Hand-over after the visit to a maker of small motors and drives, which supplies builders of packaging machines.

They need an AC servo motor with built-in position feedback for fast indexing axes. They will build 50,000 a year on their own lines. Their winding cells have needle winders only. Aligning the feedback has to be a bench job for one person.

- **Output:** 400 W at 3000 rpm; 1.3 N m continuous and 3.67 N m peak. Their drive gives three phases at up to 230 V, 2.6 A continuous and 7.7 A peak.
- **Machine face:** 60 mm square, four M4 bolts on a 70 mm circle, fitted from the motor's side, and a 50 mm register 3 mm high.
- **Shaft:** 14 h6, 30 mm long from the mounting face, with a 5 mm keyway 25 mm long and an M5 thread in the end.
- **Room:** 110 mm behind the mounting face. Motors stand in a row at 65 mm pitch. Across the row, one side may reach 50 mm from the axis. Flexible cable and cable connectors don't count.
- **Mass:** 1.6 kg at most, connectors included.
- **Rotor inertia:** 0.35 x 10^-4 kg m2 at most.
- **Shaft load:** 245 N sideways at the tip together with 98 N along the shaft, either way, for 10,000 h at 3000 rpm.
- **Surroundings:** 40 C air, bolted to an anodised aluminium plate of 130 x 120 x 12 mm. Storage from -20 to 65 C. IP65, except at the shaft passage and the connectors.
- **Feedback:** 10,000 counts a turn, an index, and rotor position good enough to start the motor at switch-on. The drive supplies 5 V and at most 200 mA, and listens on RS-485 at 2.5 Mbit/s. We still await its protocol.
- **Connections:** separate M23 connectors for power and feedback.

The axes are horizontal, and nothing has to hold when power is off.

## Design

**What the load asks**

1.3 N m at 314 rad/s is 408 W. The worst shaft case is 245 N at the tip with 98 N of thrust. With bearing centres 64 mm apart and the tip 37.5 mm ahead of the front one, the rear bearing takes 245 x 37.5 / 64 = 144 N and the front one 389 N.

**Fitting a motor between four bolts**

1. **Body.** An extruded aluminium frame stands between two end shields. A one-piece cast pot saves a joint, but 1 degree of draft over 68.5 mm takes 1.2 mm from each wall, and the wall is only 2.5 mm at mid-side. The corners are recessed concentrically with the M4 bolts. The recess wall is 4.5 mm from the bolt's centre, so a 7 mm head has 1 mm free.

2. **Connections.** Both M23 connectors hang on leads. An M23 socket fixed flat on the motor's side, some 26 mm across, would reach 30 + 26 = 56 mm, over the 50 allowed. A low outlet for the power lead reaches 44.5 mm.

**Torque without a heavy rotor**

3. **Slots and poles.** I choose 12 slots and 8 poles, with one coil on each tooth for short end turns. Nine slots would also work, but pull the rotor sideways. Cogging repeats every 15 degrees, so the two magnet rows are offset by 7.5.

4. **Rotor size.** The stack is 40.6 mm long with a 31 mm bore. The gap's shear stress is 1.3 / (2 x pi x 0.0155^2 x 0.0406) = 21 kPa rated and 60 kPa at peak. Inertia in 10^-5 kg m2 is 1.0 for the steel core, 1.3 for the magnets (16 x 4.4 g at 13.5 mm) and about 0.6 for the rest: 0.29 x 10^-4 in all. A rotor 10% larger across would come to about 0.40 x 10^-4, over the limit.

5. **Magnets.** N48SH arcs, 2.9 mm thick, are glued to a 24 mm steel yoke and wrapped in 0.15 mm glass tape. The running gap is 0.4 mm.

6. **Core and winding.** The 116 laminations are closed rings. Separate segments could hold more copper, but bring twelve joints into a bore with a 0.4 mm gap. Each slot keeps a 1.2 mm lane for the needle. A coil has 56 turns of 0.53 mm wire, and four in series make a phase.

7. **Heat.** At 2.6 A the wire carries 2.6 / 0.22 = 12 A/mm2, and copper loss is 3 x 2.6^2 x 1.8 ohm = 37 W cold, and 1.42 times that, 52 W, with the winding at 128 C. The core is therefore shrunk into the frame and the winding potted. Wire, liners and resin are class F, 155 C. The frame sheds this heat and will burn a hand, so the handbook asks machine builders for a guard that keeps hands off until the motor has cooled.

**Power joints beside earthed metal**

8. A ring-shaped board joins the 24 coil ends, which saves sleeving and joining wires by hand. The power cores are soldered to it before potting, so 1.2 mm of resin covers their joints. The rear bracket is relieved there and stays 0.5 mm off the resin. The price is a power lead that can't be replaced.

9. A hexagonal sleeve crimped on the power lead sits in a cradle in the outlet and takes pull and twist. The earth core has 25 mm of slack, so it is the last to go taut.

**Carrying the shaft**

10. **Bearings.** The front bearing, a 6202, is fixed; the rear one, a 6001, slides. Two wave washers press them together with 2 x 61 N = 122 N, and 103 N at the least. That exceeds 98 N, so an inward push doesn't lift the front outer ring off its shoulder. An outward pull loads the front bearing with about 220 N. Its equivalent load is 0.56 x 389 + 1.7 x 220 = 592 N, and at a 7.65 kN rating its life is (7650 / 592)^3 x 10^6 / 180,000 = 12,000 h. With 19 N more preload it is still 10,200 h. A 6002 fits the same shaft but lasts about half as long.

11. **Shaft.** It is C45 steel. At the keyway's inner end the bending stress is 245 x 25 / 200 mm3 = 31 MPa, and at the shaft ring's groove 245 x 32 / 281 mm3 = 28 MPa. Four times that for the notch is 124 MPa at most, half of the 250 or so that C45 bears in rotating bending; peak torque adds under 8 MPa of shear. Nothing has to be held with the power off, so there is no brake.

**Reading 10,000 counts next to a hot winding**

12. A magnetic sensor is smaller and shrugs off dust, but must interpolate one field to 0.036 degrees beside the rotor's magnets. I choose a 33 mm glass disc with 2500 lines, an index and commutation tracks. Its track is centred on the hub within 0.005 mm; the hub's play on the shaft and the shaft end's own offset can add 0.015. Together they shift the reading by up to 0.02 / 14.5 rad = 0.08 degrees, about two counts.

13. The detector sits on the bracket, 1.2 mm from the disc; a picked shim sets that gap. The emitter and main board lie behind the disc. A 12 mm hole in the board lets a hollow pin spanner turn the disc's hub while its screw is tightened through the spanner. The encoder lead's five wires are soldered into the main board: a JST GH plug would be handier, but isn't rated for the 120 C or so there. The wires' FEP insulation bears 200 C, and lead-free solder melts at about 217.

**Keeping water out**

14. O-rings seal both spigots, flat silicone the cover and a moulded gasket the outlet. The shaft passage is open down to the front bearing's non-contact seal.

**Making 50,000 a year**

- Frame: extruded 6063, bored, milled and anodised. Its section is constant; the stator's shoulder is bored. The anodic film insulates, and a winding fault could leave the metal live: the face under the lead outlet, where the earth lug sits, is therefore milled and all screw threads are tapped after anodising.
- Front flange and rear bracket: die-cast A380 with drafted pockets; fits are turned.
- Laminations: stamped M270-35A, bonded.
- Shaft: turned, milled and ground, with run-out grooves for the wheel.
- Yoke and disc hub: turned from bar. Balance plates: stamped brass.
- End insulators, encoder cover and lead outlet: moulded PBT-GF30. Emitter holder: moulded PPS-GF40.
- Cover gasket and labels: die-cut. Outlet gasket: moulded silicone.
- Boards: etched FR4.
- Bought: bearings, magnets, code disc, detector, emitter, seals, screws, connectors.

**Assembly and service**

1. Bond the stack; fit liners, insulators and pins; wind; solder on the ring board.
2. Heat the frame and drop the stator in.
3. Fit the outlet gasket, pass the power cores through, solder, test and pot.
4. Fix the earth lug and close the outlet.
5. Fit the rear bracket with its washers, its relief over the resin.
6. Build and balance the rotor, press it into the front flange's bearing, guide both into the stator and screw down.
7. Fit detector board, code wheel, emitter holder and main board, which comes with the encoder lead soldered on.
8. Thread the encoder lead out through the cover, hold the rotor on a pole with direct current, turn the hub to the track's edge and tighten it.
9. Close the cover; add labels, connectors and tie. Measure the resistance from the earth pin to the frame and both end shields: 0.1 ohm at most.

The encoder and its lead can be reached by taking off the cover. A new lead has to be soldered in, or comes with a new main board.

**Check against the brief**

- 1.3 and 3.67 N m: to be tested. I estimate 1.35 and 3.70 at the drive's currents, so the peak has only 1% in hand. If it falls short, the stack must grow; 11 mm of length is free. At 3000 rpm and 7.7 A a phase takes 54 V for back-EMF, 20 for resistance and 45 for inductance: 87 V in all, or 150 of the 230 V between phases.
- Machine face: met, 60 mm square, 4.5 mm holes on 70 mm, register 50 h7 x 3. Shaft: met, 14 h6 x 30, keyway 5 x 25, M5.
- Length: met, 99 of 110 mm. Row pitch: met, 60.1 of 65 mm over a label. Reach: met, 44.5 of 50 mm.
- Mass: met, 1.38 of 1.6 kg, of which 0.18 kg is an estimate for the connectors.
- Inertia: met by calculation, about 0.29 of 0.35 x 10^-4 kg m2.
- Shaft load for 10,000 h: met for bearing fatigue, 12,000 h; grease life to be tested.
- 40 C on the given plate: to be tested. I estimate 128 C in the winding and 121 C at the encoder's sensor, which is a 125 C part. Should it run hotter, a longer stack must cut the current.
- Storage from -20 to 65 C: to be tested.
- IP65: to be tested.
- Counts, index, starting position and RS-485 link: to be tested. The disc has the tracks, but the main board's chips aren't drawn and the firmware waits for the protocol. Supply: to be tested, 180 mA at most is planned.
- M23 connectors: met, one for power and one for feedback.
- Needle winding: to be tested. The 1.2 mm lane is there, but the 56 turns fit only if their layers nest. Otherwise the wire must be thinner and the heat worked out again.
- One-person alignment: to be tested on the bench.
- 50,000 a year: the processes suit it; line times to be tested.

One more weak spot: the core is 0.09 mm oversize in the frame, and heating to 120 C takes back 0.06. At the worst tolerances the shrink grip vanishes and the resin must hold the stator. Its front ring, 55 x 5 mm, then bears 3.67 / 0.0275 = 133 N, or 0.15 MPa. Peak torque needs a hot test with a core and frame at those limits; if the core slips, it must be made more oversize.

**To do next**

Besides the tests named above, two measurements are left; the first holds up the release.

1. Check on the first motors that the earth resistance stays within 0.1 ohm: the end shields are earthed through their screws. If it doesn't, the frame's end faces must be milled bare too.
2. Measure the frame's temperature in the heat test and put it in the handbook.

design.py (build123d, millimetres) builds the pieces and their assembly, and ends with product, the parts list, where each made piece names the folder of its shop programs. Its other words: bodies: what moves as one, the first standing still; joins: how the copies of a body hold; joints: a tree, each at 0 in the pose drawn; cables: drawn only; order: each copy with the way it comes from, and how far; show: about six seconds of the product at work; stands: false if it is held, hung or bolted down; mounted: what a wall, door or bench holds; in_place: wound, tied or threaded where it sits; carries: the load of its use; yearly: how many are made in a year; spec: the ratings, loads, sizes and flows of such a product; drives: what moves each axis; tolerances: datums, sizes and fits that matter, by piece. Part 1 of 2:

FILE: design.py
"""400 W AC servo motor with a 60 mm flange: 12 slots, 8 poles, an optical encoder and two flying leads."""

from functools import cache
from math import cos, pi, radians, sin, tan

from build123d import *


# ---- Body
SQUARE = 60
BODY_L = 99
BOLT_CIRCLE, BOLT_HOLE = 70, 4.5  # 60 mm servo flange for four M4 bolts
RECESS_AT, RECESS_R, LOBE_R = 20.25, 4.5, 3  # corner recesses that clear the bolts
TIE_AT = (16.5, 26.2)  # end shield screws, in a pinwheel
M3, M3_CORE, M3_CLEAR = 3, 2.5, 3.4
M2, M2_CORE, M2_CLEAR = 2, 1.6, 2.2
LOCK_WASHER_T = 1
CAST_DRAFT, CORE_DRAFT, MOULD_DRAFT = 2, 4, 1
LEAD_IN = 0.4
SEAL_CORD, SEAL_W, SEAL_DEPTH = 1, 1.3, 0.8  # O-rings on both spigots and in both bearing seats
SPIGOT_PLAY = 0.03  # 0.01 to 0.05 within the limits

# ---- Front flange, from the mounting face
FLANGE_T, FLANGE_R = 6.5, 4
PILOT_D, PILOT_H = 49.99, 3  # 50 h7
WELL_D, WELL_EDGE, SHAFT_HOLE = 28, 0.5, 18
NOTCH_W, NOTCH_DEPTH = 6.6, 4.5
LIP_T, LIP_RELIEF_D = 1.5, 24
FRONT_SEAT_Z = -2
FRONT_HUB_Z, FRONT_HUB_R = -16, 20.2
FRONT_SPIGOT_L, FRONT_SEAL_Z = 4, -8.5
POCKET_Z, POCKET_R, POCKET_MOUTH_R = -1.5, (21, 23.4), 24.3
FRONT_BEARING = (15, 35, 11, 21.4)  # 6202: bore, outside, width, inner ring
REAR_BEARING = (12, 28, 8, 17.1)  # 6001
BALLS, BALL_SHARE = 8, 0.3
SEAT_PLAY, JOURNAL_GRIP = 0.01, 0.01  # H6 seats; m5 journal in front, k6 behind
FRONT_CREEP_Z = -7.5  # an O-ring in each seat keeps the outer ring centred and from creeping in the warm aluminium
CLIP_D, CLIP_T, CLIP_GROOVE_W = 37, 1.5, 1.6  # DIN 472, 35 x 1.5
BEARING_SHIM, END_PLAY = (25, 34.9, 0.3), 0.05  # DIN 988, picked at assembly to leave this play
CLIP_Z = FRONT_SEAT_Z - FRONT_BEARING[2] - BEARING_SHIM[2] - END_PLAY - CLIP_T

# ---- Rear bracket, from the encoder face
BRACKET_Z, BRACKET_T = 19.5, 4.5
WEB_T, FLOOR_T, FLOOR_HOLE = 4, 2, 8.6
REAR_SPIGOT_L, REAR_SPIGOT_R, REAR_SEAL_Z = 3.6, 24.5, 5.7
SPIGOT_RELIEF_W, SPIGOT_RELIEF_DEPTH = 30, 0.9  # under the power cores; it stays above the O-ring's groove
SPIGOT_BEVEL_R = 25.4  # from here inward the relief falls away from the cores' joints at 45 degrees
SPIGOT_RELIEF_Z = BRACKET_T + REAR_SPIGOT_L - SPIGOT_RELIEF_DEPTH
REAR_HUB_R, REAR_HUB_H, REAR_CREEP_Z = 16.5, 10.8, 8
# Two nested wave washers of 88 N a mm each are squeezed by 0.7: 122 N at 970 MPa, and 103 N at the least, against 98 N of rated thrust.
WAVE_GAP, WAVE_T, WAVE_D, WAVES, WAVE_WASHERS = 1.5, 0.35, (21, 27.6), 3, 2
WAVE_SHIM = (20, 27.75, 0.5)  # DIN 988, picked at assembly to leave the washers' gap within 0.05
WAVE_H = WAVE_GAP + 0.3  # the pair is 2.2 high when free; drawn near its fitted height
PIN_POCKET = (4.6, 13, 1.5)  # under the pin strip

# ---- Frame, from its rear end
FRAME_Z = BRACKET_Z + BRACKET_T
FRAME_L = BODY_L - FLANGE_T - FRAME_Z
STATOR_SEAT, REAR_REGISTER, SEAT_RELIEF_W = 55, 54, 0.7
TERMINAL_RELIEF_D, TERMINAL_RELIEF = 56, (4.2, 11)  # 1.6 mm of resin lie between the winding's terminals and the frame
GROOVES, GROOVE_AT, GROOVE_PITCH, GROOVE_W, GROOVE_DEPTH = 6, 14, 1, 0.7, 0.15
TIE_THREAD, TIE_DRILL = 10.5, 13
OUTLET_THREAD, OUTLET_DRILL = 4.3, 5  # blind, so that no water follows the screws
PAD_DEPTH, PAD_L = 0.3, 34.5  # sealing face under the outlet
WINDOW_Z, WINDOW_L, WINDOW_W = 5.2, 12, 5
BUSH_WALL, BUSH_L = 0.8, 2.6  # the gasket lines the window
EARTH_AT = (-12.8, 10.5)  # across and along the frame

# ---- Stator
SLOTS, STATOR_BORE = 12, 31
SHRINK = 0.09  # the frame outgrows the core by 0.06 at 120 C
SHEET_T, SHEETS = 0.35, 116  # closed rings, wound by a needle
STACK_L, STACK_Z, STATOR_TURN = SHEET_T * SHEETS, 36.6, 15
TOOTH_W, SLOT_FROM, SLOT_TO, SLOT_MOUTH, SLOT_R = 4.2, 16.4, 24.4, 1.8, 0.4  # the slot's floor is square to each tooth
HALF_PITCH = 180 / SLOTS
PEG_CIRCLE_R, PEG_D, PEG_PLAY, PEG_L = 25.7, 1.5, 0.1, 2
INSULATOR_R, INSULATOR_T = (15.6, 26.7), 1
SADDLE_H, POST_H, WALL_H, WALL_T = 2, 4, 5.5, 1.3
LINER_T, LINER_OVER, LINER_MOUTH = 0.125, 0.7, 2
COIL_WINDOW, COIL_BEND = (TOOTH_W + 2 * LINER_T + 0.06, STACK_L + 2 * SADDLE_H), 1.15
NEEDLE_LANE = 1.2  # stays free between two coils for the flat winding needle
# A coil has 56 turns, 0.576 over the enamel at most, in nested layers of 13, 12, 13, 9, 6 and 3.
WIRE_D, COIL_LAYERS = 0.53, [(16.5, 1.5), (22.3, 3.1), (24.2, 3.1)]  # build along the tooth
TERMINAL_AT, TERMINAL_W, TERMINAL_HOLE = (25.3, 2.1), 0.64, 1  # a square pin for each coil's start and finish
TERMINAL_CORNER, TERMINAL_SEAT = 0.05, 0.8  # only its corners bite, 0.03 each, so that the glass-filled wall isn't stretched
TERMINAL_PAD_W, TERMINAL_PAD_H, TERMINAL_DEPTH, TERMINAL_TAIL = 6.8, 4.2, 2.4, 0.5
WRAP_D, WRAP_H = 2, 1.1  # two turns of the wire round its pin
RING_BOARD_D, BOARD_T = (35.6, 53.2), 1.6
RING_BOARD_Z = STACK_Z - WALL_H - BOARD_T
CORE_PAD_R, CORE_PAD_ANGLES, CORE_HOLE, CORE_PAD_D = 22.9, (135, 165, 195), 1.3, 2.1  # U, V, W
CORE_JOINT_H = 1.6  # solder and bare strands stay within the pad's circle and this height
CORE_SIDES, CORE_PITCH, CORE_BEND = (1, 0, -1), 1.9, 5.4  # they pass the window side by side, and U and W bend aside
RESIN_OVER, RESIN_RIM_R = (4.8, 6), 24.1  # its height at bore and frame; its rim over the terminals
RESIN_CAP_W, RESIN_CAP_R = 26, 19  # a cap of the same pour buries the cores from their joints to the window
RESIN_COVER, RESIN_CAP_PLAY = 1.2, 0.5  # over the joints, and from the cap to the bracket

# ---- Rotor
SHAFT_D, SHAFT_OUT = 13.995, 30  # 14 h6
KEY_W, KEY_DEPTH, KEY_L, KEY_ANGLE = 4.973, 3, 25, 220  # keyway 5 P9 for a DIN 6885 key, 5 x 5
TIP_THREAD, TIP_CORE, TIP_THREAD_L, TIP_DRILL = 5, 4.2, 10, 13  # M5
SHAFT_Z, STUB_D, STUB_THREAD_L, STUB_DRILL = 13.8, 7.99, 6, 8
SHAFT_RING, SHAFT_RING_GAP, SHAFT_GROOVE_W = (14.2, 16.5, 0.5), 2, 0.6  # a flat wire ring ahead of the front bearing stops a push on the shaft
YOKE_BORE, YOKE_D, YOKE_GRIP, YOKE_LEAD_D = 16, 24, 0.02, 15.6
COLLAR_D, RELIEF_W, RELIEF_DEPTH, EDGE = 19, 1.3, 0.2, 0.3
POLES, MAGNET_ARC, MAGNET_R, MAGNET_L, SKEW = 8, 42, 14.95, 20.2, 7.5
GLUE, WRAP_T = 0.03, 0.15
PLATE_D, PLATE_HOLE, PLATE_T = 26, 16.1, 1.5
FRONT_BEARING_Z = BODY_L + FRONT_SEAT_Z - FRONT_BEARING[2]
REAR_BEARING_Z = BRACKET_Z + FLOOR_T + WAVE_SHIM[2] + WAVE_GAP
SHAFT_STEPS = [  # diameter, and the height above the encoder end at which it stops
    (d, z - SHAFT_Z)
    for d, z in (
        (STUB_D, REAR_BEARING_Z - LEAD_IN),
        (REAR_BEARING[0] + JOURNAL_GRIP, REAR_BEARING_Z + REAR_BEARING[2]),
        (YOKE_LEAD_D, STACK_Z - 2),
        (YOKE_BORE + YOKE_GRIP, STACK_Z + STACK_L + PLATE_T),
        (COLLAR_D, FRONT_BEARING_Z),
        (FRONT_BEARING[0] + JOURNAL_GRIP, BODY_L),
        (SHAFT_D, BODY_L + SHAFT_OUT),
    )
]
SHAFT_L = SHAFT_STEPS[-1][1]
SHAFT_GROOVE_Z = BODY_L + FRONT_SEAT_Z - SHAFT_Z

# ---- Encoder
HUB_D, HUB_L, HUB_FLOOR, HUB_BORE, HUB_FLANGE_D = 14, 8.5, 3, 8, 20
HUB_PIN_R, HUB_PIN_D, HUB_PIN_DEPTH = 4.5, 1.6, 1.8  # two holes by which a hollow pin spanner turns and holds the hub
HUB_SHIM = (3.1, 6, 0.5)  # DIN 988, picked at assembly to leave the optical gap within 0.05
HUB_Z = SHAFT_Z - HUB_SHIM[2] - HUB_FLOOR
DISC_D, DISC_HOLE, DISC_T, TRACK_R = 33, 14.2, 1, 14.5  # the hole leaves room to centre the track on the hub's bore
DETECTOR_BOARD_T, DETECTOR_BOARD_R, DETECTOR_BOARD_X, DETECTOR_BOARD_W = 1, 21.9, 10.8, 27
DETECTOR_SCREWS = [(16.3, -9.7), (16.3, 9.7)]
DETECTOR_DOWELS = [(13.1, -11.2), (13.1, 11.2)]
DOWEL_D, DOWEL_L, DOWEL_DEPTH, DOWEL_GRIP, DOWEL_HOLE = 2.5, 4, 2.5, 0.02, 2.55
DOWEL_PILOT = (2.4, DOWEL_DEPTH + 0.6)  # drilled ahead of the undersize reamer
DETECTOR = (5, 5, 0.9)  # a phased array, which reads the disc without a grating
# In parallel light of 850 nm the 36 um lines form their image again 1.56 behind the disc, and the array lies there, under its window.
OPTICAL_GAP = 1.2  # from disc to window; the signal bears 0.3 more or less
HUB_FLANGE_Z = BRACKET_Z - DETECTOR_BOARD_T - DETECTOR[2] - OPTICAL_GAP - HUB_Z
STRIP_X, STRIP_PINS, STRIP_PITCH, STRIP_HOLE = 19.8, 9, 1.27, 0.65
STRIP_PIN, STRIP_PIN_L, STRIP_TAIL = 0.4, 10, 0.8
STRIP_W, STRIP_SOCKET_H, STRIP_SOCKET_DEPTH = 2.1, 4.3, 3.6
HOLDER_R, HOLDER_FLAT, HOLDER_H, HOLDER_WALL = 24, 19, 10.5, 1.6
HOLDER_Z = BRACKET_Z - HOLDER_H
HOLDER_SCREWS, HOLDER_BOSS_R = [(0, -20.5), (0, 20.5)], 2.6
HOLDER_PEG_R, HOLDER_PEG_ANGLES, HOLDER_PEG_D, HOLDER_PEG_L = 21.5, (50, 235), 1.8, 1.8
HOLDER_PEG_HOLE, HOLDER_PEG_DEPTH = 2, 2.4
BRIDGE_X, BRIDGE_T, EMITTER_BOSS_R, EMITTER_BOSS_H = 10, 1.5, 3.6, 4.5
LED_D, LED_CAN_H, LED_RIM, LED_LENS = 4.7, 4.2, (5.4, 0.4), (4, 1.2)  # TO-46 can with a collimating lens
LED_Z, LED_PITCH, LED_HOLE = 0.2, 2.54, 0.7
KEY_HOLE = 12  # admits the pin spanner round the hub screw
WIRE_AT, WIRE_PITCH, WIRE_HOLE = (-11.5, 6.5), 1.5, 0.7  # the encoder lead's five wires are soldered into the main board
MAIN_BOARD_Z = HOLDER_Z - BOARD_T

# ---- Encoder cover
GASKET_T, GASKET_GAP, GASKET_HOLE_R = 1.5, 1.2, 24.4
STOP_D, STOP_HOLE = 5, 5.2  # a ring at each screw stops the squeeze of the gasket
COVER_H, COVER_WALL, COVER_EDGE = BRACKET_Z - GASKET_GAP, 2, 1
COVER_SCREW_AT, COVER_SCREW_SEAT, COVER_SPOT_D = (-14.5, 25.25), 3.2, 6
COVER_BOSS_R, TIE_BOSS_R, TIE_CORE_D = 4.2, 4.9, 4
HEAD_RELIEF_R, HEAD_RELIEF_H = 3.1, 2.2
GROMMET_Z, GROMMET_HOLE, GROMMET_D, GROMMET_RIM = 8.5, 9, 11.5, 1.5
GROMMET_SQUEEZE = 0.15  # on the lead and again in the hole
FERRULE_D, FERRULE_FLANGE, FERRULE_L = 7.5, (11, 0.5), 2.5  # crimped on jacket and shield, it takes a pull on the lead

# ---- Lead outlet, on the frame's pad: x toward the flange, z outward
OUTLET_L, OUTLET_W, OUTLET_H, OUTLET_WALL = 34, 37, 14.8, 2
OUTLET_SHOULDER, OUTLET_TOP_W = 8, 31
OUTLET_STEP_X, OUTLET_STEP = -8, 1.5
OUTLET_SCREW_AT, OUTLET_SEAT, OUTLET_POCKET_W = (2, 14.5), 8.5, 6.2
SLEEVE_D = 5.4  # stops the squeeze of the gasket
OUTLET_GAP, OUTLET_SQUEEZE = 2, 0.25
LEAD_BITE = 0.3  # notch and saddle squeeze the jacket all round
LEAD_H, LEAD_NOTCH_W, SADDLE_L = 6, 8, 6
STOP_AF, STOP_L, STOP_PLAY = 9.5, 4, 0.3  # a sleeve crimped on the jacket takes pull, push and twist
CRADLE_WALL = 1.5  # the outlet holds that sleeve between two ribs and two cheeks
STOP_X = OUTLET_L / 2 - SADDLE_L - STOP_PLAY
POWER_LEAD_D, SIGNAL_LEAD_D, CORE_D, SIGNAL_WIRE_D = 7, 6.5, 1.8, 1
LUG_T, LUG_TURN = 0.8, 90

# ---- Labels, left blank
LABEL_T = 0.1
WARNING_SIDE, WARNING_AT = 13.5, (1.3, 58.7)
RATING, RATING_Z = (24, 15), 10

# ---- M23 couplers
THREAD_D, THREAD_L, THREAD_PITCH, MOUTH_D, MOUTH_L = 23, 10, 1, 20.6, 14
COUPLER_D, COUPLER_L, SHELL_L, NUT_L, NUT_AF = 26, 46, 15, 10, 22
INSERT_D, INSERT_L, PIN_FROM, PIN_L = 17, 12, 4, 24
POWER_PIN_D, POWER_PIN_R, POWER_WAYS, POWER_USED = 2, 5, 6, 4
EARTH_STRAP_W, EARTH_STRAP_T = 3.4, 0.4
SIGNAL_PIN_D, SIGNAL_PIN_R, SIGNAL_WAYS, SIGNAL_USED = 1, 6.3, 12, 5
TIE_W, TIE_T = 4.6, 1.2

UP = (Align.CENTER, Align.CENTER, Align.MIN)
DOWN = (Align.CENTER, Align.CENTER, Align.MAX)


def polar(r, angle):
    return r * cos(radians(angle)), r * sin(radians(angle))


def pinwheel(x, y):
    """A point and its copies at each quarter turn."""
    return [(x, y), (-y, x), (-x, -y), (y, -x)]


def lean(height, angle):
    """How far a drafted wall moves over its height."""
    return height * tan(radians(angle))


def section(points):
    """The half section of a round piece, from (radius, height) corners."""
    with BuildSketch(Plane.XZ) as half:
        Polygon(*points, align=None)
    return half.sketch


def blind_hole(d, depth):
    """A drilled hole's room, from z = 0 down to its full depth, with the drill's point."""
    return section([(0, 0), (d / 2, 0), (d / 2, -depth), (0, -depth - 0.18 * d)])


@cache
def drilled_hole(d, depth):
    with BuildPart() as hole:
        revolve(blind_hole(d, depth))
    return hole.part


@cache
def tapped_hole(d, core, thread, drill):
    """The room of a blind tapped hole, from z = 0 down."""
    with BuildPart() as hole:
        revolve(blind_hole(core, drill))
        Cylinder(d / 2, thread, align=DOWN)
    return hole.part


def body_outline(inset=0.0):
    """The section that frame, bracket and cover share: a square with recessed corners."""
    with BuildSketch() as outline:
        Rectangle(SQUARE - 2 * inset, SQUARE - 2 * inset)
        with Locations(pinwheel(*[RECESS_AT - inset + SQUARE / 4] * 2)):
            RectangleRounded(SQUARE / 2, SQUARE / 2, RECESS_R + inset, mode=Mode.SUBTRACT)
        fillet([v for v in outline.vertices() if max(abs(v.X), abs(v.Y)) > SQUARE / 2 - inset - 0.01], LOBE_R - inset)
    return outline.sketch


def flange_outline():
    with BuildSketch() as outline:
        RectangleRounded(SQUARE, SQUARE, FLANGE_R)
    return outline.sketch


def screw_notches():
    """The room of four notches for the flange screws, open to the edge."""
    with BuildPart() as notches:
        with BuildSketch(Plane.XY.offset(-NOTCH_DEPTH)):
            with PolarLocations(0, 4):
                with Locations((TIE_AT[0], TIE_AT[1] + NOTCH_W)):
                    SlotCenterToCenter(2 * NOTCH_W, NOTCH_W, rotation=90)
        extrude(amount=NOTCH_DEPTH + 1, taper=-CORE_DRAFT)
        fillet(notches.edges().group_by(Axis.Z)[0], 0.5)
    return notches.part


def flange_pocket():
    """The cored ring between the bearing hub and the spigot."""
    mouth = -FLANGE_T - FRONT_SPIGOT_L
    with BuildSketch(Plane.XZ) as pocket:
        Polygon((FRONT_HUB_R, FRONT_HUB_Z), (POCKET_R[0], POCKET_Z), (POCKET_R[1], POCKET_Z), (POCKET_MOUTH_R, mouth),
                (POCKET_MOUTH_R + 0.5, FRONT_HUB_Z), align=None)
        fillet(pocket.vertices().group_by(Axis.Y)[-1], 0.9)
    return pocket.sketch


def make_front_flange():
    seat = (FRONT_BEARING[1] + SEAT_PLAY) / 2
    spigot, spigot_end = (STATOR_SEAT - SPIGOT_PLAY) / 2, -FLANGE_T - FRONT_SPIGOT_L
    with BuildPart() as flange:
        extrude(Plane.XY.offset(-FLANGE_T) * flange_outline(), FLANGE_T, taper=CAST_DRAFT)
        add(screw_notches(), mode=Mode.SUBTRACT)
        # pilot, spigot and bearing hub
        revolve(section([(0, PILOT_H), (PILOT_D / 2 - LEAD_IN, PILOT_H), (PILOT_D / 2, PILOT_H - LEAD_IN), (PILOT_D / 2, -FLANGE_T),
                         (spigot, -FLANGE_T), (spigot, spigot_end + LEAD_IN), (spigot - LEAD_IN, spigot_end), (POCKET_R[1], spigot_end),
                         (POCKET_R[1], FRONT_HUB_Z), (0, FRONT_HUB_Z)]))
        revolve(flange_pocket(), mode=Mode.SUBTRACT)
        # front well, shaft passage and bearing seat
        revolve(section([(0, PILOT_H), (WELL_D / 2 + WELL_EDGE, PILOT_H), (WELL_D / 2, PILOT_H - WELL_EDGE), (WELL_D / 2, 0),
                         (SHAFT_HOLE / 2 + EDGE, 0), (SHAFT_HOLE / 2, -EDGE), (SHAFT_HOLE / 2, -LIP_T), (LIP_RELIEF_D / 2, -LIP_T), (LIP_RELIEF_D / 2, FRONT_SEAT_Z),
                         (seat, FRONT_SEAT_Z), (seat, FRONT_HUB_Z + LEAD_IN), (seat + LEAD_IN, FRONT_HUB_Z), (0, FRONT_HUB_Z)]), mode=Mode.SUBTRACT)
        with Locations((0, 0, CLIP_Z)):
            Cylinder(CLIP_D / 2, CLIP_GROOVE_W, align=UP, mode=Mode.SUBTRACT)
        with BuildSketch(Plane.XZ):
            with Locations((STATOR_SEAT / 2, FRONT_SEAL_Z), (FRONT_BEARING[1] / 2, FRONT_CREEP_Z)):
                Rectangle(2 * SEAL_DEPTH, SEAL_W)
        revolve(mode=Mode.SUBTRACT)
        with PolarLocations(BOLT_CIRCLE / 2, 4, 45):
            CounterSinkHole(BOLT_HOLE / 2, BOLT_HOLE / 2 + EDGE, counter_sink_angle=90)
        with Locations(pinwheel(*TIE_AT)):
            Hole(M3_CLEAR / 2)
    return flange.part


def frame_profile():
    """The extruded section, with six fine grooves near each edge of each side."""
    with BuildSketch() as profile:
        add(body_outline())
        with PolarLocations(SQUARE / 2, 4):
            with Locations((0, -GROOVE_AT), (0, GROOVE_AT)):
                with GridLocations(0, GROOVE_PITCH, 1, GROOVES):
                    Polygon((-GROOVE_DEPTH, 0), (GROOVE_DEPTH, -GROOVE_W), (GROOVE_DEPTH, GROOVE_W), align=None, mode=Mode.SUBTRACT)
    return profile.sketch


PAD = Plane((PAD_DEPTH - SQUARE / 2, 0, OUTLET_L / 2), x_dir=(0, 0, 1), z_dir=(-1, 0, 0))  # the outlet's seat on the frame
OUTLET_SCREWS = [(OUTLET_SCREW_AT[0], side * OUTLET_SCREW_AT[1]) for side in (-1, 1)]
EARTH_SCREW = (EARTH_AT[1] - OUTLET_L / 2, EARTH_AT[0])
WINDOW_X = WINDOW_Z - OUTLET_L / 2


def make_frame():
    shoulder = STACK_Z - FRAME_Z
    with BuildPart() as frame:
        extrude(frame_profile(), FRAME_L)
        revolve(section([(0, 0), (REAR_REGISTER / 2 + LEAD_IN, 0), (REAR_REGISTER / 2, LEAD_IN), (REAR_REGISTER / 2, shoulder),
                         (STATOR_SEAT / 2, shoulder), (STATOR_SEAT / 2, FRAME_L - LEAD_IN), (STATOR_SEAT / 2 + LEAD_IN, FRAME_L), (0, FRAME_L)]), mode=Mode.SUBTRACT)
        with Locations((0, 0, shoulder)):
            Cylinder(STATOR_SEAT / 2 + RELIEF_DEPTH, SEAT_RELIEF_W, align=UP, mode=Mode.SUBTRACT)
        with Locations((0, 0, TERMINAL_RELIEF[0])):
            Cylinder(TERMINAL_RELIEF_D / 2, TERMINAL_RELIEF[1] - TERMINAL_RELIEF[0], align=UP, mode=Mode.SUBTRACT)
        with Locations([Location((x, y, z), (turn, 0, 0)) for x, y in pinwheel(*TIE_AT) for z, turn in ((0, 180), (FRAME_L, 0))]):
            add(tapped_hole(M3, M3_CORE, TIE_THREAD, TIE_DRILL), mode=Mode.SUBTRACT)
        # sealing pad, lead window, outlet and earth threads
        # the pad is milled and every thread in the frame tapped after anodising, so that earth reaches bare metal
        with BuildSketch(PAD):
            with Locations(((PAD_L - OUTLET_L) / 2, 0)):
                Rectangle(PAD_L, SQUARE)
        extrude(amount=1, mode=Mode.SUBTRACT)
        with BuildSketch(PAD):
            with Locations((WINDOW_X, 0)):
                SlotOverall(WINDOW_L, WINDOW_W, rotation=90)
            with Locations(EARTH_SCREW):
                Circle(M3 / 2)
        extrude(amount=-SQUARE / 4, mode=Mode.SUBTRACT)
        with Locations(PAD), Locations(OUTLET_SCREWS):
            add(tapped_hole(M3, M3_CORE, OUTLET_THREAD, OUTLET_DRILL), mode=Mode.SUBTRACT)
    return frame.part


def bracket_pocket():
    """The cored ring between the rear bearing hub and the spigot."""
    with BuildSketch(Plane.XZ) as pocket:
        depth = REAR_HUB_H - WEB_T
        Polygon((REAR_HUB_R, REAR_HUB_H), (REAR_HUB_R + lean(depth, CORE_DRAFT), WEB_T), (REAR_SPIGOT_R - lean(depth, CORE_DRAFT), WEB_T),
                (REAR_SPIGOT_R, REAR_HUB_H), align=None)
        fillet(pocket.vertices().group_by(Axis.Y)[0], 1)
    return pocket.sketch


def window_sector(points, width):
    """The stretch of a ring behind the lead window. It has this width at z = 0, and its ends slope at 45 degrees."""
    with BuildPart() as sector:
        revolve(section(points))
        with BuildSketch(Plane.YZ):
            Polygon((0, -width / 2), (width, width / 2), (-width, width / 2), align=None)
        extrude(amount=-SQUARE, mode=Mode.INTERSECT)
    return sector.part


def spigot_relief():
    """The room that the rear spigot leaves for the potted power cores, from its floor."""
    bevel = SPIGOT_BEVEL_R - CORE_PAD_R
    return window_sector([(CORE_PAD_R, -bevel), (SPIGOT_BEVEL_R, 0), (SQUARE / 2, 0), (SQUARE / 2, REAR_SPIGOT_L), (CORE_PAD_R, REAR_SPIGOT_L)], SPIGOT_RELIEF_W)


def pin_pocket():
    with BuildSketch(Plane.XY.offset(PIN_POCKET[2])) as pocket:
        with Locations((STRIP_X, 0)):
            RectangleRounded(*PIN_POCKET[:2], 1.5)
    return pocket.sketch


HOLDER_PEGS = [polar(HOLDER_PEG_R, a) for a in HOLDER_PEG_ANGLES]


def make_rear_bracket():
    seat = (REAR_BEARING[1] + SEAT_PLAY) / 2
    spigot, spigot_end = (REAR_REGISTER - SPIGOT_PLAY) / 2, BRACKET_T + REAR_SPIGOT_L
    middle = (REAR_HUB_R + REAR_SPIGOT_R) / 2
    with BuildPart() as bracket:
        extrude(Plane.XY.offset(BRACKET_T) * body_outline(), -BRACKET_T, taper=CAST_DRAFT)
        revolve(section([(0, BRACKET_T), (spigot, BRACKET_T), (spigot, spigot_end - LEAD_IN), (spigot - LEAD_IN, spigot_end),
                         (middle, spigot_end), (middle, REAR_HUB_H), (0, REAR_HUB_H)]))
        revolve(bracket_pocket(), mode=Mode.SUBTRACT)
        with Locations((0, 0, SPIGOT_RELIEF_Z)):
            add(spigot_relief(), mode=Mode.SUBTRACT)
        revolve(section([(0, 0), (FLOOR_HOLE / 2, 0), (FLOOR_HOLE / 2, FLOOR_T), (seat, FLOOR_T), (seat, REAR_HUB_H - LEAD_IN),
                         (seat + LEAD_IN, REAR_HUB_H), (0, REAR_HUB_H)]), mode=Mode.SUBTRACT)
        with BuildSketch(Plane.XZ):
            with Locations((REAR_REGISTER / 2, REAR_SEAL_Z), (REAR_BEARING[1] / 2, REAR_CREEP_Z)):
                Rectangle(2 * SEAL_DEPTH, SEAL_W)
        revolve(mode=Mode.SUBTRACT)
        extrude(pin_pocket(), -PIN_POCKET[2], taper=-2 * CORE_DRAFT, mode=Mode.SUBTRACT)
        for d, places in ((M3_CLEAR, pinwheel(*TIE_AT)), (M3, pinwheel(*COVER_SCREW_AT)), (M2, HOLDER_SCREWS + DETECTOR_SCREWS)):
            with Locations(places):
                Hole(d / 2)
        with Locations(HOLDER_PEGS):
            Cylinder(HOLDER_PEG_HOLE / 2, HOLDER_PEG_DEPTH, align=UP, mode=Mode.SUBTRACT)
        with Locations(DETECTOR_DOWELS):
            Cylinder((DOWEL_D - DOWEL_GRIP) / 2, DOWEL_DEPTH, align=UP, mode=Mode.SUBTRACT)
            add(drilled_hole(*DOWEL_PILOT), rotation=(180, 0, 0), mode=Mode.SUBTRACT)
    return bracket.part


def slot_half_width(radial):
    """Half the width of a stator slot between its parallel-sided teeth."""
    return lean(radial, HALF_PITCH) - TOOTH_W / 2 / cos(radians(HALF_PITCH))


def slot_corners():
    """Half a slot on +x: the corner under the tooth's tip, the one at its root, and the middle of the floor."""
    c, s = polar(1, HALF_PITCH)
    return [(SLOT_FROM, slot_half_width(SLOT_FROM)), (SLOT_TO * c + TOOTH_W / 2 * s, SLOT_TO * s - TOOTH_W / 2 * c), (SLOT_TO / c, 0)]


def slot_room():
    """The winding room of one slot, on +x."""
    half = slot_corners()
    with BuildSketch() as room:
        Polygon(*[(x, -y) for x, y in half[:-1]], *half[::-1], align=None)
        fillet(room.vertices(), SLOT_R)
    return room.sketch


def slotted_ring(inner, outer):
    """A ring with the stator's twelve teeth, the first on +x."""
    with BuildSketch() as ring:
        Circle(outer)
        Circle(inner, mode=Mode.SUBTRACT)
        with PolarLocations(0, SLOTS, HALF_PITCH):
            add(slot_room(), mode=Mode.SUBTRACT)
        with PolarLocations(SLOT_FROM, SLOTS, HALF_PITCH):
            Rectangle(4, SLOT_MOUTH, mode=Mode.SUBTRACT)
    return ring.sketch


def make_stator_lamination():
    with BuildPart() as lamination:
        extrude(slotted_ring(STATOR_BORE / 2, (STATOR_SEAT + SHRINK) / 2), SHEET_T)
        with PolarLocations(PEG_CIRCLE_R, 3):
            Hole((PEG_D + PEG_PLAY) / 2)
    return lamination.part


TERMINALS = [(TERMINAL_AT[0], side * TERMINAL_AT[1]) for side in (-1, 1)]  # of the tooth on +x
TERMINAL_L = TERMINAL_DEPTH + WALL_H - TERMINAL_PAD_H + BOARD_T + TERMINAL_TAIL


@cache
def end_insulator_body():
    inner, outer = INSULATOR_R
    with BuildPart() as insulator:
        # outer wall, base and the posts that keep the wire out of the bore
        revolve(section([(inner, 0), (outer, 0), (outer - lean(WALL_H, MOULD_DRAFT), WALL_H), (outer - WALL_T + lean(WALL_H, MOULD_DRAFT), WALL_H),
                         (outer - WALL_T, INSULATOR_T), (SLOT_FROM + 0.1, INSULATOR_T), (SLOT_FROM, POST_H), (inner, POST_H)]))
        # a rounded saddle on each tooth
        with BuildSketch(Plane.YZ.offset(SLOT_FROM - 0.2)) as saddle:
            Rectangle(TOOTH_W, SADDLE_H, align=(Align.CENTER, Align.MIN))
            fillet(saddle.vertices().group_by(Axis.Y)[-1], SADDLE_H - INSULATOR_T)
        one = extrude(amount=outer - WALL_T / 2 - SLOT_FROM, mode=Mode.PRIVATE)
        with PolarLocations(0, SLOTS):
            add(one)
        # behind each tooth the wall is lower and thicker, and carries the terminal pins
        with BuildSketch():
            Circle(outer - WALL_T / 2)
            RegularPolygon(SLOT_TO - 0.1, SLOTS, major_radius=False, rotation=HALF_PITCH, mode=Mode.SUBTRACT)
        extrude(amount=TERMINAL_PAD_H)
        with BuildSketch(Plane.XY.offset(TERMINAL_PAD_H)):
            with PolarLocations(TERMINAL_AT[0], SLOTS):
                Rectangle(4 * WALL_T, TERMINAL_PAD_W)
        extrude(amount=WALL_H, mode=Mode.SUBTRACT)
        extrude(slotted_ring(inner - 0.5, outer + 0.5), WALL_H, mode=Mode.INTERSECT)
        with PolarLocations(PEG_CIRCLE_R, 3):
            Cylinder(PEG_D / 2, PEG_L, align=DOWN)
    return insulator.part


def make_end_insulator():
    with BuildPart() as insulator:
        add(end_insulator_body())
        with PolarLocations(0, SLOTS), Locations([(x, y, TERMINAL_PAD_H) for x, y in TERMINALS]):
            Cylinder(TERMINAL_SEAT / 2, TERMINAL_DEPTH, align=DOWN, mode=Mode.SUBTRACT)
    return insulator.part


def make_terminal_pin():
    with BuildPart() as pin:
        with BuildSketch():
            RectangleRounded(TERMINAL_W, TERMINAL_W, TERMINAL_CORNER)
        extrude(amount=TERMINAL_L)
    return pin.part


def make_slot_liner():
    with BuildPart() as liner:
        with BuildSketch():
            add(slot_room())
            add(offset(slot_room(), -LINER_T, mode=Mode.PRIVATE), mode=Mode.SUBTRACT)
            with Locations((SLOT_FROM, 0)):
                Rectangle(4 * LINER_T, LINER_MOUTH, mode=Mode.SUBTRACT)
        extrude(amount=STACK_L / 2 + LINER_OVER, both=True)
    return liner.part


@cache
def coil_envelope():
    """The outside of one tooth coil on +x, about the middle of the stack, with its start and finish wrapped round their pins."""
    pad = -STACK_L / 2 - TERMINAL_PAD_H
    with BuildPart() as envelope:
        for x, build in COIL_LAYERS:
            with BuildSketch(Plane.YZ.offset(x)):
                RectangleRounded(COIL_WINDOW[0] + 2 * build, COIL_WINDOW[1] + 2 * build, COIL_BEND + build)
        loft(ruled=True)
        with Locations([(x, y, pad - 0.05) for x, y in TERMINALS]):
            Cylinder(WRAP_D / 2, WRAP_H, align=DOWN)
            with Locations((-WRAP_D / 2, 0, -WIRE_D)):
                Cylinder(WIRE_D / 2, WRAP_D / 2, rotation=(0, 90, 0))
    return envelope.part


def make_stator_coil():
    with BuildPart() as coil:
        add(coil_envelope())
        with BuildSketch(Plane.YZ):
            RectangleRounded(*COIL_WINDOW, COIL_BEND)
        extrude(amount=STATOR_SEAT / 2, mode=Mode.SUBTRACT)
        with Locations(TERMINALS):
            Box(TERMINAL_W, TERMINAL_W, 2 * STACK_L, mode=Mode.SUBTRACT)
    return coil.part


CORE_JOINTS = [polar(CORE_PAD_R, a + STATOR_TURN) for a in CORE_PAD_ANGLES]  # with the window on -x


def resin_cap():
    """The resin over the power cores and their joints, from the board's underside; it follows the spigot's relief."""
    height, register = CORE_JOINT_H + RESIN_COVER, REAR_REGISTER / 2
    step = BRACKET_Z + SPIGOT_RELIEF_Z + RESIN_CAP_PLAY - (RING_BOARD_Z - height)
    knee = SPIGOT_BEVEL_R - lean(RESIN_CAP_PLAY, 45 / 2)
    return Pos(0, 0, -height) * window_sector([(RESIN_CAP_R, 0), (knee - step, 0), (knee, step), (register, step), (register, height),
                                               (RESIN_CAP_R - lean(height, CORE_DRAFT), height)], RESIN_CAP_W)


def core_rooms():
    """What the power cores, their joints and the gasket's bush take up in the resin, from the board's underside."""
    bush_end = PAD.origin.X + BUSH_L
    with BuildPart() as rooms:
        with BuildSketch(Plane.YZ.offset(bush_end)):
            with Locations((0, FRAME_Z + WINDOW_Z - RING_BOARD_Z)):
                SlotOverall(WINDOW_L, WINDOW_W)
        extrude(amount=-BUSH_L)
        for (x, y), side in zip(CORE_JOINTS, CORE_SIDES):
            with BuildLine(Plane.XY.offset(-CORE_D / 2)) as way:
                if side:
                    FilletPolyline((bush_end, side * CORE_PITCH), (x, side * CORE_PITCH), (x, y), radius=CORE_BEND)
                else:
                    Line((bush_end, y), (x, y))
            with BuildSketch(Plane.YZ.offset(bush_end)):
                with Locations((side * CORE_PITCH, -CORE_D / 2)):
                    Circle(CORE_D / 2)
                    Rectangle(CORE_D / 3, CORE_D / 2, align=(Align.CENTER, Align.MIN))  # where the core lies on the board
            sweep(path=way.wire())
        with Locations(CORE_JOINTS):
            Cylinder(CORE_PAD_D / 2, CORE_JOINT_H, align=DOWN)
    return rooms.part


def make_stator_resin():
    inner, seat, register, relief = INSULATOR_R[0], STATOR_SEAT / 2, REAR_REGISTER / 2, TERMINAL_RELIEF_D / 2
    end, base, floor = STACK_L / 2, STACK_L / 2 + INSULATOR_T, SLOT_TO - LINER_T
    board, (rim, land) = -end - WALL_H, (FRAME_Z + z - STACK_Z - end for z in TERMINAL_RELIEF)
    under, board_r = board - BOARD_T, RING_BOARD_D[1] / 2
    with BuildPart() as resin:
        revolve(section([(inner, base), (seat, base), (seat, end + RESIN_OVER[1]), (inner, end + RESIN_OVER[0])]))
        # behind, it runs round the board's edge and covers the terminals
        revolve(section([(inner, -base), (register, -base), (register, land), (relief, land), (relief, rim), (RESIN_RIM_R, rim), (RESIN_RIM_R, under),
                         (board_r, under), (board_r, board), (inner, board)]))
        # it closes round the soldered power cores and their joints
        with Locations(Location((0, 0, under), (0, 0, -STATOR_TURN))):
            add(resin_cap())
            add(core_rooms(), mode=Mode.SUBTRACT)
        # the resin fills each slot and soaks the coils
        with PolarLocations((inner + floor) / 2, SLOTS, HALF_PITCH):
            Box(floor - inner - 0.2, NEEDLE_LANE - 0.1, 2 * base)
        with PolarLocations(0, SLOTS):
            add(coil_envelope(), mode=Mode.SUBTRACT)
            with Locations([(x, y, board + 0.2) for x, y in TERMINALS]):
                Box(TERMINAL_W, TERMINAL_W, BOARD_T + TERMINAL_TAIL + 0.2, align=DOWN, mode=Mode.SUBTRACT)
        with Locations(Pos(0, 0, end), Location((0, 0, -end), (180, 0, 0))):
            add(end_insulator_body(), mode=Mode.SUBTRACT)
        with Locations([(*polar(CORE_PAD_R, a), board) for a in CORE_PAD_ANGLES]):
            Cylinder(CORE_HOLE / 2, 1, align=UP, mode=Mode.SUBTRACT)
    return resin.part


def make_connection_board():
    with BuildPart() as board:
        Cylinder(RING_BOARD_D[1] / 2, BOARD_T, align=UP)
        Hole(RING_BOARD_D[0] / 2)
        with PolarLocations(0, SLOTS), Locations(TERMINALS):
            Hole(TERMINAL_HOLE / 2)
        with Locations([polar(CORE_PAD_R, a) for a in CORE_PAD_ANGLES]):
            Hole(CORE_HOLE / 2)
    return board.part


def shaft_contour(steps=SHAFT_STEPS, edge=EDGE):
    """(Radius, height) corners of the shaft from the encoder end, with a chamfer on every outer edge."""
    first, last = steps[0][0] / 2, steps[-1][0] / 2
    points = [(first - edge, 0), (first, edge)]
    for (d, z), (after, _) in zip(steps, steps[1:]):
        cut = edge if abs(after - d) > 1.2 else abs(after - d) / 2
        corner = [(min(d, after) / 2, z), (max(d, after) / 2 - cut, z), (max(d, after) / 2, z + (cut if after > d else -cut))]
        points += dict.fromkeys((round(r, 4), h) for r, h in (corner if after > d else corner[::-1]))
    return points + [(last, SHAFT_L - edge), (last - edge, SHAFT_L)]


SHAFT_RELIEFS = [(SHAFT_STEPS[1][0], SHAFT_STEPS[1][1] - RELIEF_W), (SHAFT_STEPS[3][0], SHAFT_STEPS[3][1] - RELIEF_W), (SHAFT_STEPS[5][0], SHAFT_STEPS[4][1])]


def make_rotor_shaft():
    with BuildPart() as shaft:
        revolve(section([(0, 0), *shaft_contour(), (0, SHAFT_L)]))
        with BuildSketch(Plane.XZ):
            with Locations([(d / 2, z + RELIEF_W / 2) for d, z in SHAFT_RELIEFS]):
                Rectangle(2 * RELIEF_DEPTH, RELIEF_W)
            with Locations((SHAFT_RING[0] / 2, SHAFT_GROOVE_Z)):
                Rectangle(1, SHAFT_GROOVE_W, align=(Align.MIN, Align.MIN))
        revolve(mode=Mode.SUBTRACT)
        with Locations((0, 0, SHAFT_L)):
            add(tapped_hole(TIP_THREAD, TIP_CORE, TIP_THREAD_L, TIP_DRILL), mode=Mode.SUBTRACT)
            CounterSinkHole(TIP_CORE / 2, TIP_THREAD / 2 + 0.2, 1, 60)
        with Locations(Rot(180, 0, 0)):
            add(tapped_hole(M3, M3_CORE, STUB_THREAD_L, STUB_DRILL), mode=Mode.SUBTRACT)
            CounterSinkHole(M3_CORE / 2, M3 / 2 + 0.2, 1, 60)
        with BuildSketch(Plane.YZ.offset(SHAFT_D / 2 - KEY_DEPTH)):
            with Locations((0, SHAFT_L)):
                SlotOverall(2 * KEY_L, KEY_W, rotation=90)
        extrude(amount=KEY_DEPTH + 1, mode=Mode.SUBTRACT)
    return shaft.part


def ring(inner, outer, length, edge=0.0):
    """A plain ring on z = 0, by its diameters, with its edges broken."""
    with BuildPart() as part:
        Cylinder(outer / 2, length, align=UP)
        Hole(inner / 2)
        if edge:
            chamfer(part.edges().filter_by(GeomType.CIRCLE), edge)
    return part.part


def make_rotor_yoke():
    return ring(YOKE_BORE, YOKE_D, STACK_L, LEAD_IN)


def make_balance_plate():
    return ring(PLATE_HOLE, PLATE_D, PLATE_T)


def make_rotor_magnet():
    with BuildPart() as magnet:
        revolve(section([(YOKE_D / 2 + GLUE, 0), (MAGNET_R, 0), (MAGNET_R, MAGNET_L), (YOKE_D / 2 + GLUE, MAGNET_L)]), revolution_arc=MAGNET_ARC)
    return magnet.part


def make_magnet_wrap():
    return ring(2 * MAGNET_R, 2 * (MAGNET_R + WRAP_T), STACK_L)


def make_inner_ring(bore, outside, width, split):
    """A ball bearing's inner ring, with the balls on it."""
    with BuildPart() as inner:
        add(ring(bore, split, width))
        chamfer(inner.edges().filter_by(GeomType.CIRCLE).group_by(SortBy.RADIUS)[0], EDGE)
        with Locations((0, 0, width / 2)), PolarLocations((bore + outside) / 4, BALLS):
            Sphere(BALL_SHARE * (outside - bore) / 2)
    return inner.part


def make_outer_ring(bore, outside, width, split):
    """A ball bearing's outer ring, with its raceway and both seals."""
    with BuildPart() as outer:
        add(ring(split + 0.2, outside, width))
        chamfer(outer.edges().filter_by(GeomType.CIRCLE).group_by(SortBy.RADIUS)[-1], LEAD_IN)
        with Locations((0, 0, width / 2)):
            Cylinder((outside + bore - split) / 2, width - 2, mode=Mode.SUBTRACT)
            Torus((bore + outside) / 4, BALL_SHARE * (outside - bore) / 2 + 0.01, mode=Mode.SUBTRACT)
    return outer.part


def make_retaining_ring():
    with BuildPart() as clip:
        with BuildSketch():
            Circle(CLIP_D / 2)
            with Locations((0.8, 0)):
                Circle(CLIP_D / 2 - 2.6, mode=Mode.SUBTRACT)
            with Locations([polar(CLIP_D / 2 - 2.8, a) for a in (-20, 20)]):
                Circle(2.6)
                Circle(1.25, mode=Mode.SUBTRACT)
            Polygon((0, 0), polar(CLIP_D, -15), polar(CLIP_D, 15), align=None, mode=Mode.SUBTRACT)
        extrude(amount=CLIP_T)
    return clip.part


def make_shaft_ring():
    with BuildPart() as clip:
        add(ring(*SHAFT_RING))
        Box(SHAFT_RING[1], SHAFT_RING_GAP, 2, align=(Align.MIN, Align.CENTER, Align.CENTER), mode=Mode.SUBTRACT)
    return clip.part


def make_wave_washer():
    rise = (WAVE_H - WAVE_WASHERS * WAVE_T) / 2
    with BuildPart() as washer:
        with BuildLine(mode=Mode.PRIVATE) as rims:
            for d in WAVE_D:
                Spline([(*polar(d / 2, a), rise * (1 - cos(radians(WAVES * a)))) for a in range(0, 360, 15)], periodic=True)
        extrude(Face.make_surface_from_curves(*rims.edges()), WAVE_T, dir=(0, 0, 1))
    return washer.part


def make_o_ring(bore):
    with BuildPart() as seal:
        Torus((bore + SEAL_CORD) / 2, SEAL_CORD / 2)
    return seal.part


def make_disc_hub():
    r, flange, bore = HUB_D / 2, HUB_FLANGE_D / 2, HUB_BORE / 2
    with BuildPart() as hub:
        revolve(section([(M3_CLEAR / 2, 0), (r - EDGE, 0), (r, EDGE), (r, HUB_FLANGE_Z), (flange, HUB_FLANGE_Z), (flange, HUB_L - EDGE),
                         (flange - EDGE, HUB_L), (bore + EDGE, HUB_L), (bore, HUB_L - EDGE), (bore, HUB_FLOOR), (M3_CLEAR / 2, HUB_FLOOR)]))
        with Locations(Rot(180, 0, 0)), PolarLocations(HUB_PIN_R, 2):
            add(drilled_hole(HUB_PIN_D, HUB_PIN_DEPTH), mode=Mode.SUBTRACT)
    return hub.part


def make_code_disc():
    with BuildPart() as disc:
        add(ring(DISC_HOLE, DISC_D, DISC_T))
        chamfer(disc.edges().filter_by(GeomType.CIRCLE).group_by(SortBy.RADIUS)[0], 0.15)
    return disc.part


STRIP_PLACES = [(STRIP_X, (k - (STRIP_PINS - 1) / 2) * STRIP_PITCH) for k in range(STRIP_PINS)]
STRIP_NETS = ["+5V", "LED", "A", "B", "Z", "W", "V", "U", "GND"]
LED_PLACES = [(TRACK_R, side * LED_PITCH / 2) for side in (-1, 1)]
WIRE_PLACES = [(WIRE_AT[0] - k * WIRE_PITCH, WIRE_AT[1]) for k in range(-2, 3)]


def make_detector_board():
    with BuildPart() as board:
        with BuildSketch():
            Circle(DETECTOR_BOARD_R)
            with Locations((DETECTOR_BOARD_X, 0)):
                Rectangle(DETECTOR_BOARD_R, DETECTOR_BOARD_W, align=(Align.MIN, Align.CENTER), mode=Mode.INTERSECT)
        extrude(amount=DETECTOR_BOARD_T)
        for d, places in ((M2_CLEAR, DETECTOR_SCREWS), (DOWEL_HOLE, DETECTOR_DOWELS), (STRIP_HOLE, STRIP_PLACES)):
            with Locations(places):
                Hole(d / 2)
    return board.part


def make_dowel():
    with BuildPart() as dowel:
        Cylinder(DOWEL_D / 2, DOWEL_L, align=UP)
        chamfer(dowel.edges().filter_by(GeomType.CIRCLE), DOWEL_D / 10)
    return dowel.part


def holder_outline(inset=0.0):
    """A circle with a flat toward the lead."""
    with BuildSketch() as outline:
        Circle(HOLDER_R - inset)
        with Locations((inset - HOLDER_FLAT, 0)):
            Rectangle(HOLDER_R, 2 * HOLDER_R, align=(Align.MAX, Align.CENTER), mode=Mode.SUBTRACT)
    return outline.sketch


def make_main_board():
    with BuildPart() as board:
        extrude(holder_outline(), BOARD_T)
        for d, places in ((KEY_HOLE, [(0, 0)]), (M2_CLEAR, HOLDER_SCREWS), (STRIP_HOLE, STRIP_PLACES), (LED_HOLE, LED_PLACES), (WIRE_HOLE, WIRE_PLACES)):
            with Locations(places):
                Hole(d / 2)
    return board.part

def make_emitter_holder():
    with BuildPart() as holder:
        extrude(holder_outline(), HOLDER_H, taper=MOULD_DRAFT)
        extrude(holder_outline(HOLDER_WALL), HOLDER_H, taper=-MOULD_DRAFT, mode=Mode.SUBTRACT)
        # bridge over the disc's rim, with the emitter's seat
        with BuildSketch():
            Circle(HOLDER_R - HOLDER_WALL / 2)
            with Locations((BRIDGE_X, 0)):
                Rectangle(HOLDER_R, 2 * HOLDER_R, align=(Align.MIN, Align.CENTER), mode=Mode.INTERSECT)
            with Locations((STRIP_X, 0)):
                SlotOverall(STRIP_PINS * STRIP_PITCH + 2.8, STRIP_W + 0.8, rotation=90, mode=Mode.SUBTRACT)
        extrude(amount=BRIDGE_T)
        with Locations((TRACK_R, 0)):
            Cone(EMITTER_BOSS_R, EMITTER_BOSS_R - lean(EMITTER_BOSS_H, MOULD_DRAFT), EMITTER_BOSS_H, align=UP)
            Hole(LED_D / 2 + 0.05)
            Cylinder(LED_RIM[0] / 2 + 0.1, LED_Z + LED_RIM[1], align=UP, mode=Mode.SUBTRACT)
        with Locations(HOLDER_SCREWS):
            Cone(HOLDER_BOSS_R, HOLDER_BOSS_R - lean(HOLDER_H, MOULD_DRAFT), HOLDER_H, align=UP)
            Cone(M2_CLEAR / 2, M2_CLEAR / 2 + 0.1, HOLDER_H, align=UP, mode=Mode.SUBTRACT)
        with Locations(HOLDER_PEGS):
            Cone(1.7, 1.7 - lean(HOLDER_H, MOULD_DRAFT), HOLDER_H, align=UP)
        with Locations([(x, y, HOLDER_H) for x, y in HOLDER_PEGS]):
            Cylinder(HOLDER_PEG_D / 2, HOLDER_PEG_L, align=UP)
        chamfer(holder.edges().group_by(Axis.Z)[-1], EDGE)
    return holder.part


def block(length, width, height):
    with BuildPart() as part:
        Box(length, width, height, align=UP)
    return part.part


def make_emitter():
    across, rise = LED_LENS
    radius = (across ** 2 / 4 + rise ** 2) / (2 * rise)
    with BuildPart() as led:
        Cylinder(LED_D / 2, LED_CAN_H, align=UP)
        chamfer(led.edges().group_by(Axis.Z)[-1], EDGE)
        with Locations((0, 0, LED_CAN_H + rise - radius)):
            Sphere(radius)
        Cylinder(LED_RIM[0] / 2, LED_RIM[1], align=UP)
        with GridLocations(0, LED_PITCH, 1, 2):
            Cylinder(0.22, LED_Z + BOARD_T + 1, align=DOWN)
    return led.part


def make_pin_strip():
    with BuildPart() as strip:
        Box(STRIP_W, STRIP_PINS * STRIP_PITCH, 2.5, align=UP)
        with GridLocations(0, STRIP_PITCH, 1, STRIP_PINS):
            Box(STRIP_PIN, STRIP_PIN, 2.5, align=UP, mode=Mode.SUBTRACT)
    return strip.part


def make_strip_socket():
    with BuildPart() as socket:
        Box(STRIP_W, STRIP_PINS * STRIP_PITCH + 0.4, STRIP_SOCKET_H, align=UP)
        with GridLocations(0, STRIP_PITCH, 1, STRIP_PINS):
            Box(STRIP_PIN, STRIP_PIN, BOARD_T + STRIP_TAIL, align=DOWN)
            with Locations((0, 0, STRIP_SOCKET_H)):
                Box(STRIP_PIN, STRIP_PIN, STRIP_SOCKET_DEPTH, align=DOWN, mode=Mode.SUBTRACT)
    return socket.part


def head_reliefs():
    """Room for the heads of the bracket screws, open at the lobe's two sides."""
    with BuildSketch() as reliefs:
        with PolarLocations(0, 4):
            with Locations((TIE_AT[0] - HEAD_RELIEF_R, TIE_AT[1] - HEAD_RELIEF_R)):
                RectangleRounded(10, 10, HEAD_RELIEF_R, align=(Align.MIN, Align.MIN))
    return reliefs.sketch


COVER_INSET = lean(BRACKET_T, CAST_DRAFT)


def cover_room():
    """The cover's inside at its rim, with a boss at each screw."""
    with BuildSketch() as room:
        add(body_outline(COVER_INSET + COVER_WALL))
        with Locations(pinwheel(*TIE_AT)):
            Circle(TIE_BOSS_R, mode=Mode.SUBTRACT)
        with Locations(pinwheel(*COVER_SCREW_AT)):
            Circle(COVER_BOSS_R, mode=Mode.SUBTRACT)
        with Locations(pinwheel(COVER_SCREW_AT[0] - 2.5, COVER_SCREW_AT[1] + 1.5)):
            Circle(2.5, mode=Mode.SUBTRACT)
        fillet(room.vertices(), 1.5)
    return room.sketch


def make_encoder_cover():
    rim, floor = Plane.XY.offset(COVER_H), COVER_H - HEAD_RELIEF_H
    with BuildPart() as cover:
        extrude(rim * body_outline(COVER_INSET), -COVER_H, taper=MOULD_DRAFT)
        fillet(cover.edges().group_by(Axis.Z)[0], COVER_EDGE)
        room = extrude(rim * cover_room(), COVER_WALL - COVER_H, taper=MOULD_DRAFT, mode=Mode.PRIVATE)
        add(room.fillet(COVER_WALL / 3, room.edges().group_by(Axis.Z)[0]), mode=Mode.SUBTRACT)
        extrude(Plane.XY.offset(floor) * head_reliefs(), HEAD_RELIEF_H, taper=-CORE_DRAFT, mode=Mode.SUBTRACT)
        with Locations([(x, y, floor) for x, y in pinwheel(*TIE_AT)]):
            Cone(TIE_CORE_D / 2 - lean(floor, MOULD_DRAFT), TIE_CORE_D / 2, floor - COVER_WALL, align=DOWN, mode=Mode.SUBTRACT)
        with Locations([(x, y, COVER_H) for x, y in pinwheel(*COVER_SCREW_AT)]):
            Cone(STOP_D / 2, STOP_D / 2 - 0.05, GASKET_GAP, align=UP)
        with Locations(pinwheel(*COVER_SCREW_AT)):
            Cone(M3_CLEAR / 2 - 0.1, M3_CLEAR / 2 + 0.1, BRACKET_Z, align=UP, mode=Mode.SUBTRACT)
            Cone(COVER_SPOT_D / 2, COVER_SPOT_D / 2 - 0.1, COVER_SCREW_SEAT, align=UP, mode=Mode.SUBTRACT)
        with BuildSketch(Plane.YZ.offset(-HOLDER_R)):
            with Locations((0, GROMMET_Z)):
                Circle(GROMMET_HOLE / 2)
        extrude(amount=-SQUARE / 4, mode=Mode.SUBTRACT)
    return cover.part


def make_cover_gasket():
    with BuildPart() as gasket:
        with BuildSketch():
            add(body_outline())
            Circle(GASKET_HOLE_R, mode=Mode.SUBTRACT)
            add(head_reliefs(), mode=Mode.SUBTRACT)
            with Locations(pinwheel(*COVER_SCREW_AT)):
                Circle(STOP_HOLE / 2, mode=Mode.SUBTRACT)
        extrude(amount=GASKET_T)
    return gasket.part


def make_grommet():
    bore, neck, rim = SIGNAL_LEAD_D / 2 - GROMMET_SQUEEZE, GROMMET_HOLE / 2 + GROMMET_SQUEEZE, GROMMET_D / 2
    with BuildPart() as grommet:
        revolve(section([(bore, -GROMMET_RIM), (rim, -GROMMET_RIM), (rim, 0), (neck, 0), (neck, COVER_WALL), (rim, COVER_WALL),
                         (neck, COVER_WALL + GROMMET_RIM), (bore, COVER_WALL + GROMMET_RIM)]))
    return grommet.part


def make_lead_ferrule():
    with BuildPart() as ferrule:
        Cylinder(FERRULE_D / 2, FERRULE_L, align=UP)
        Cylinder(FERRULE_FLANGE[0] / 2, FERRULE_FLANGE[1], align=UP)
        Hole(SIGNAL_LEAD_D / 2)
    return ferrule.part


def outlet_body(wall=0.0):
    """The outlet's outside, or with a wall the room in it: bevelled along both sides, lower at the rear."""
    end, side, top = OUTLET_L / 2 - wall, OUTLET_W / 2 - wall, OUTLET_H - wall
    slope = lean(OUTLET_H, MOULD_DRAFT)
    with BuildPart() as body:
        with BuildSketch(Plane.YZ):
            half = [(side, OUTLET_GAP), (side - slope / 2, OUTLET_SHOULDER - wall / 4), (OUTLET_TOP_W / 2 - wall * 2 / 3, top)]
            Polygon(*half, *[(-y, z) for y, z in reversed(half)], align=None)
        extrude(amount=end, both=True)
        with BuildSketch(Plane.XZ):
            Polygon((-end, OUTLET_GAP), (end, OUTLET_GAP), (end - slope, top), (OUTLET_STEP_X + wall, top),
                    (OUTLET_STEP_X + wall - 0.1, top - OUTLET_STEP), (slope - end, top - OUTLET_STEP), align=None)
        extrude(amount=side, both=True, mode=Mode.INTERSECT)
    return body.part


def lead_notch():
    """The way of the power lead through the outlet's front wall and clamping rib."""
    with BuildSketch(Plane.YZ.offset(OUTLET_L / 2 - SADDLE_L - 1)) as notch:
        Polygon((-LEAD_NOTCH_W / 2 - 0.2, OUTLET_GAP), (LEAD_NOTCH_W / 2 + 0.2, OUTLET_GAP), (LEAD_NOTCH_W / 2, LEAD_H), (-LEAD_NOTCH_W / 2, LEAD_H), align=None)
        with Locations((0, LEAD_H)):
            Circle(POWER_LEAD_D / 2 - LEAD_BITE)
    return notch.sketch


def make_lead_stop():
    with BuildPart() as stop:
        with BuildSketch():
            RegularPolygon(STOP_AF / 2, 6, major_radius=False)
            Circle(POWER_LEAD_D / 2, mode=Mode.SUBTRACT)
        extrude(amount=STOP_L)
    return stop.part


CRADLE_X, CRADLE_W = STOP_X - STOP_L - STOP_PLAY - CRADLE_WALL, STOP_AF + STOP_PLAY  # its rear face and its clear width


def outlet_pockets(width, z):
    """A slot at each screw, open to the side."""
    with BuildSketch(Plane.XY.offset(z)) as pockets:
        with Locations([(x, 1.5 * y) for x, y in OUTLET_SCREWS]):
            SlotCenterToCenter(OUTLET_SCREW_AT[1], width, rotation=90)
    return pockets.sketch
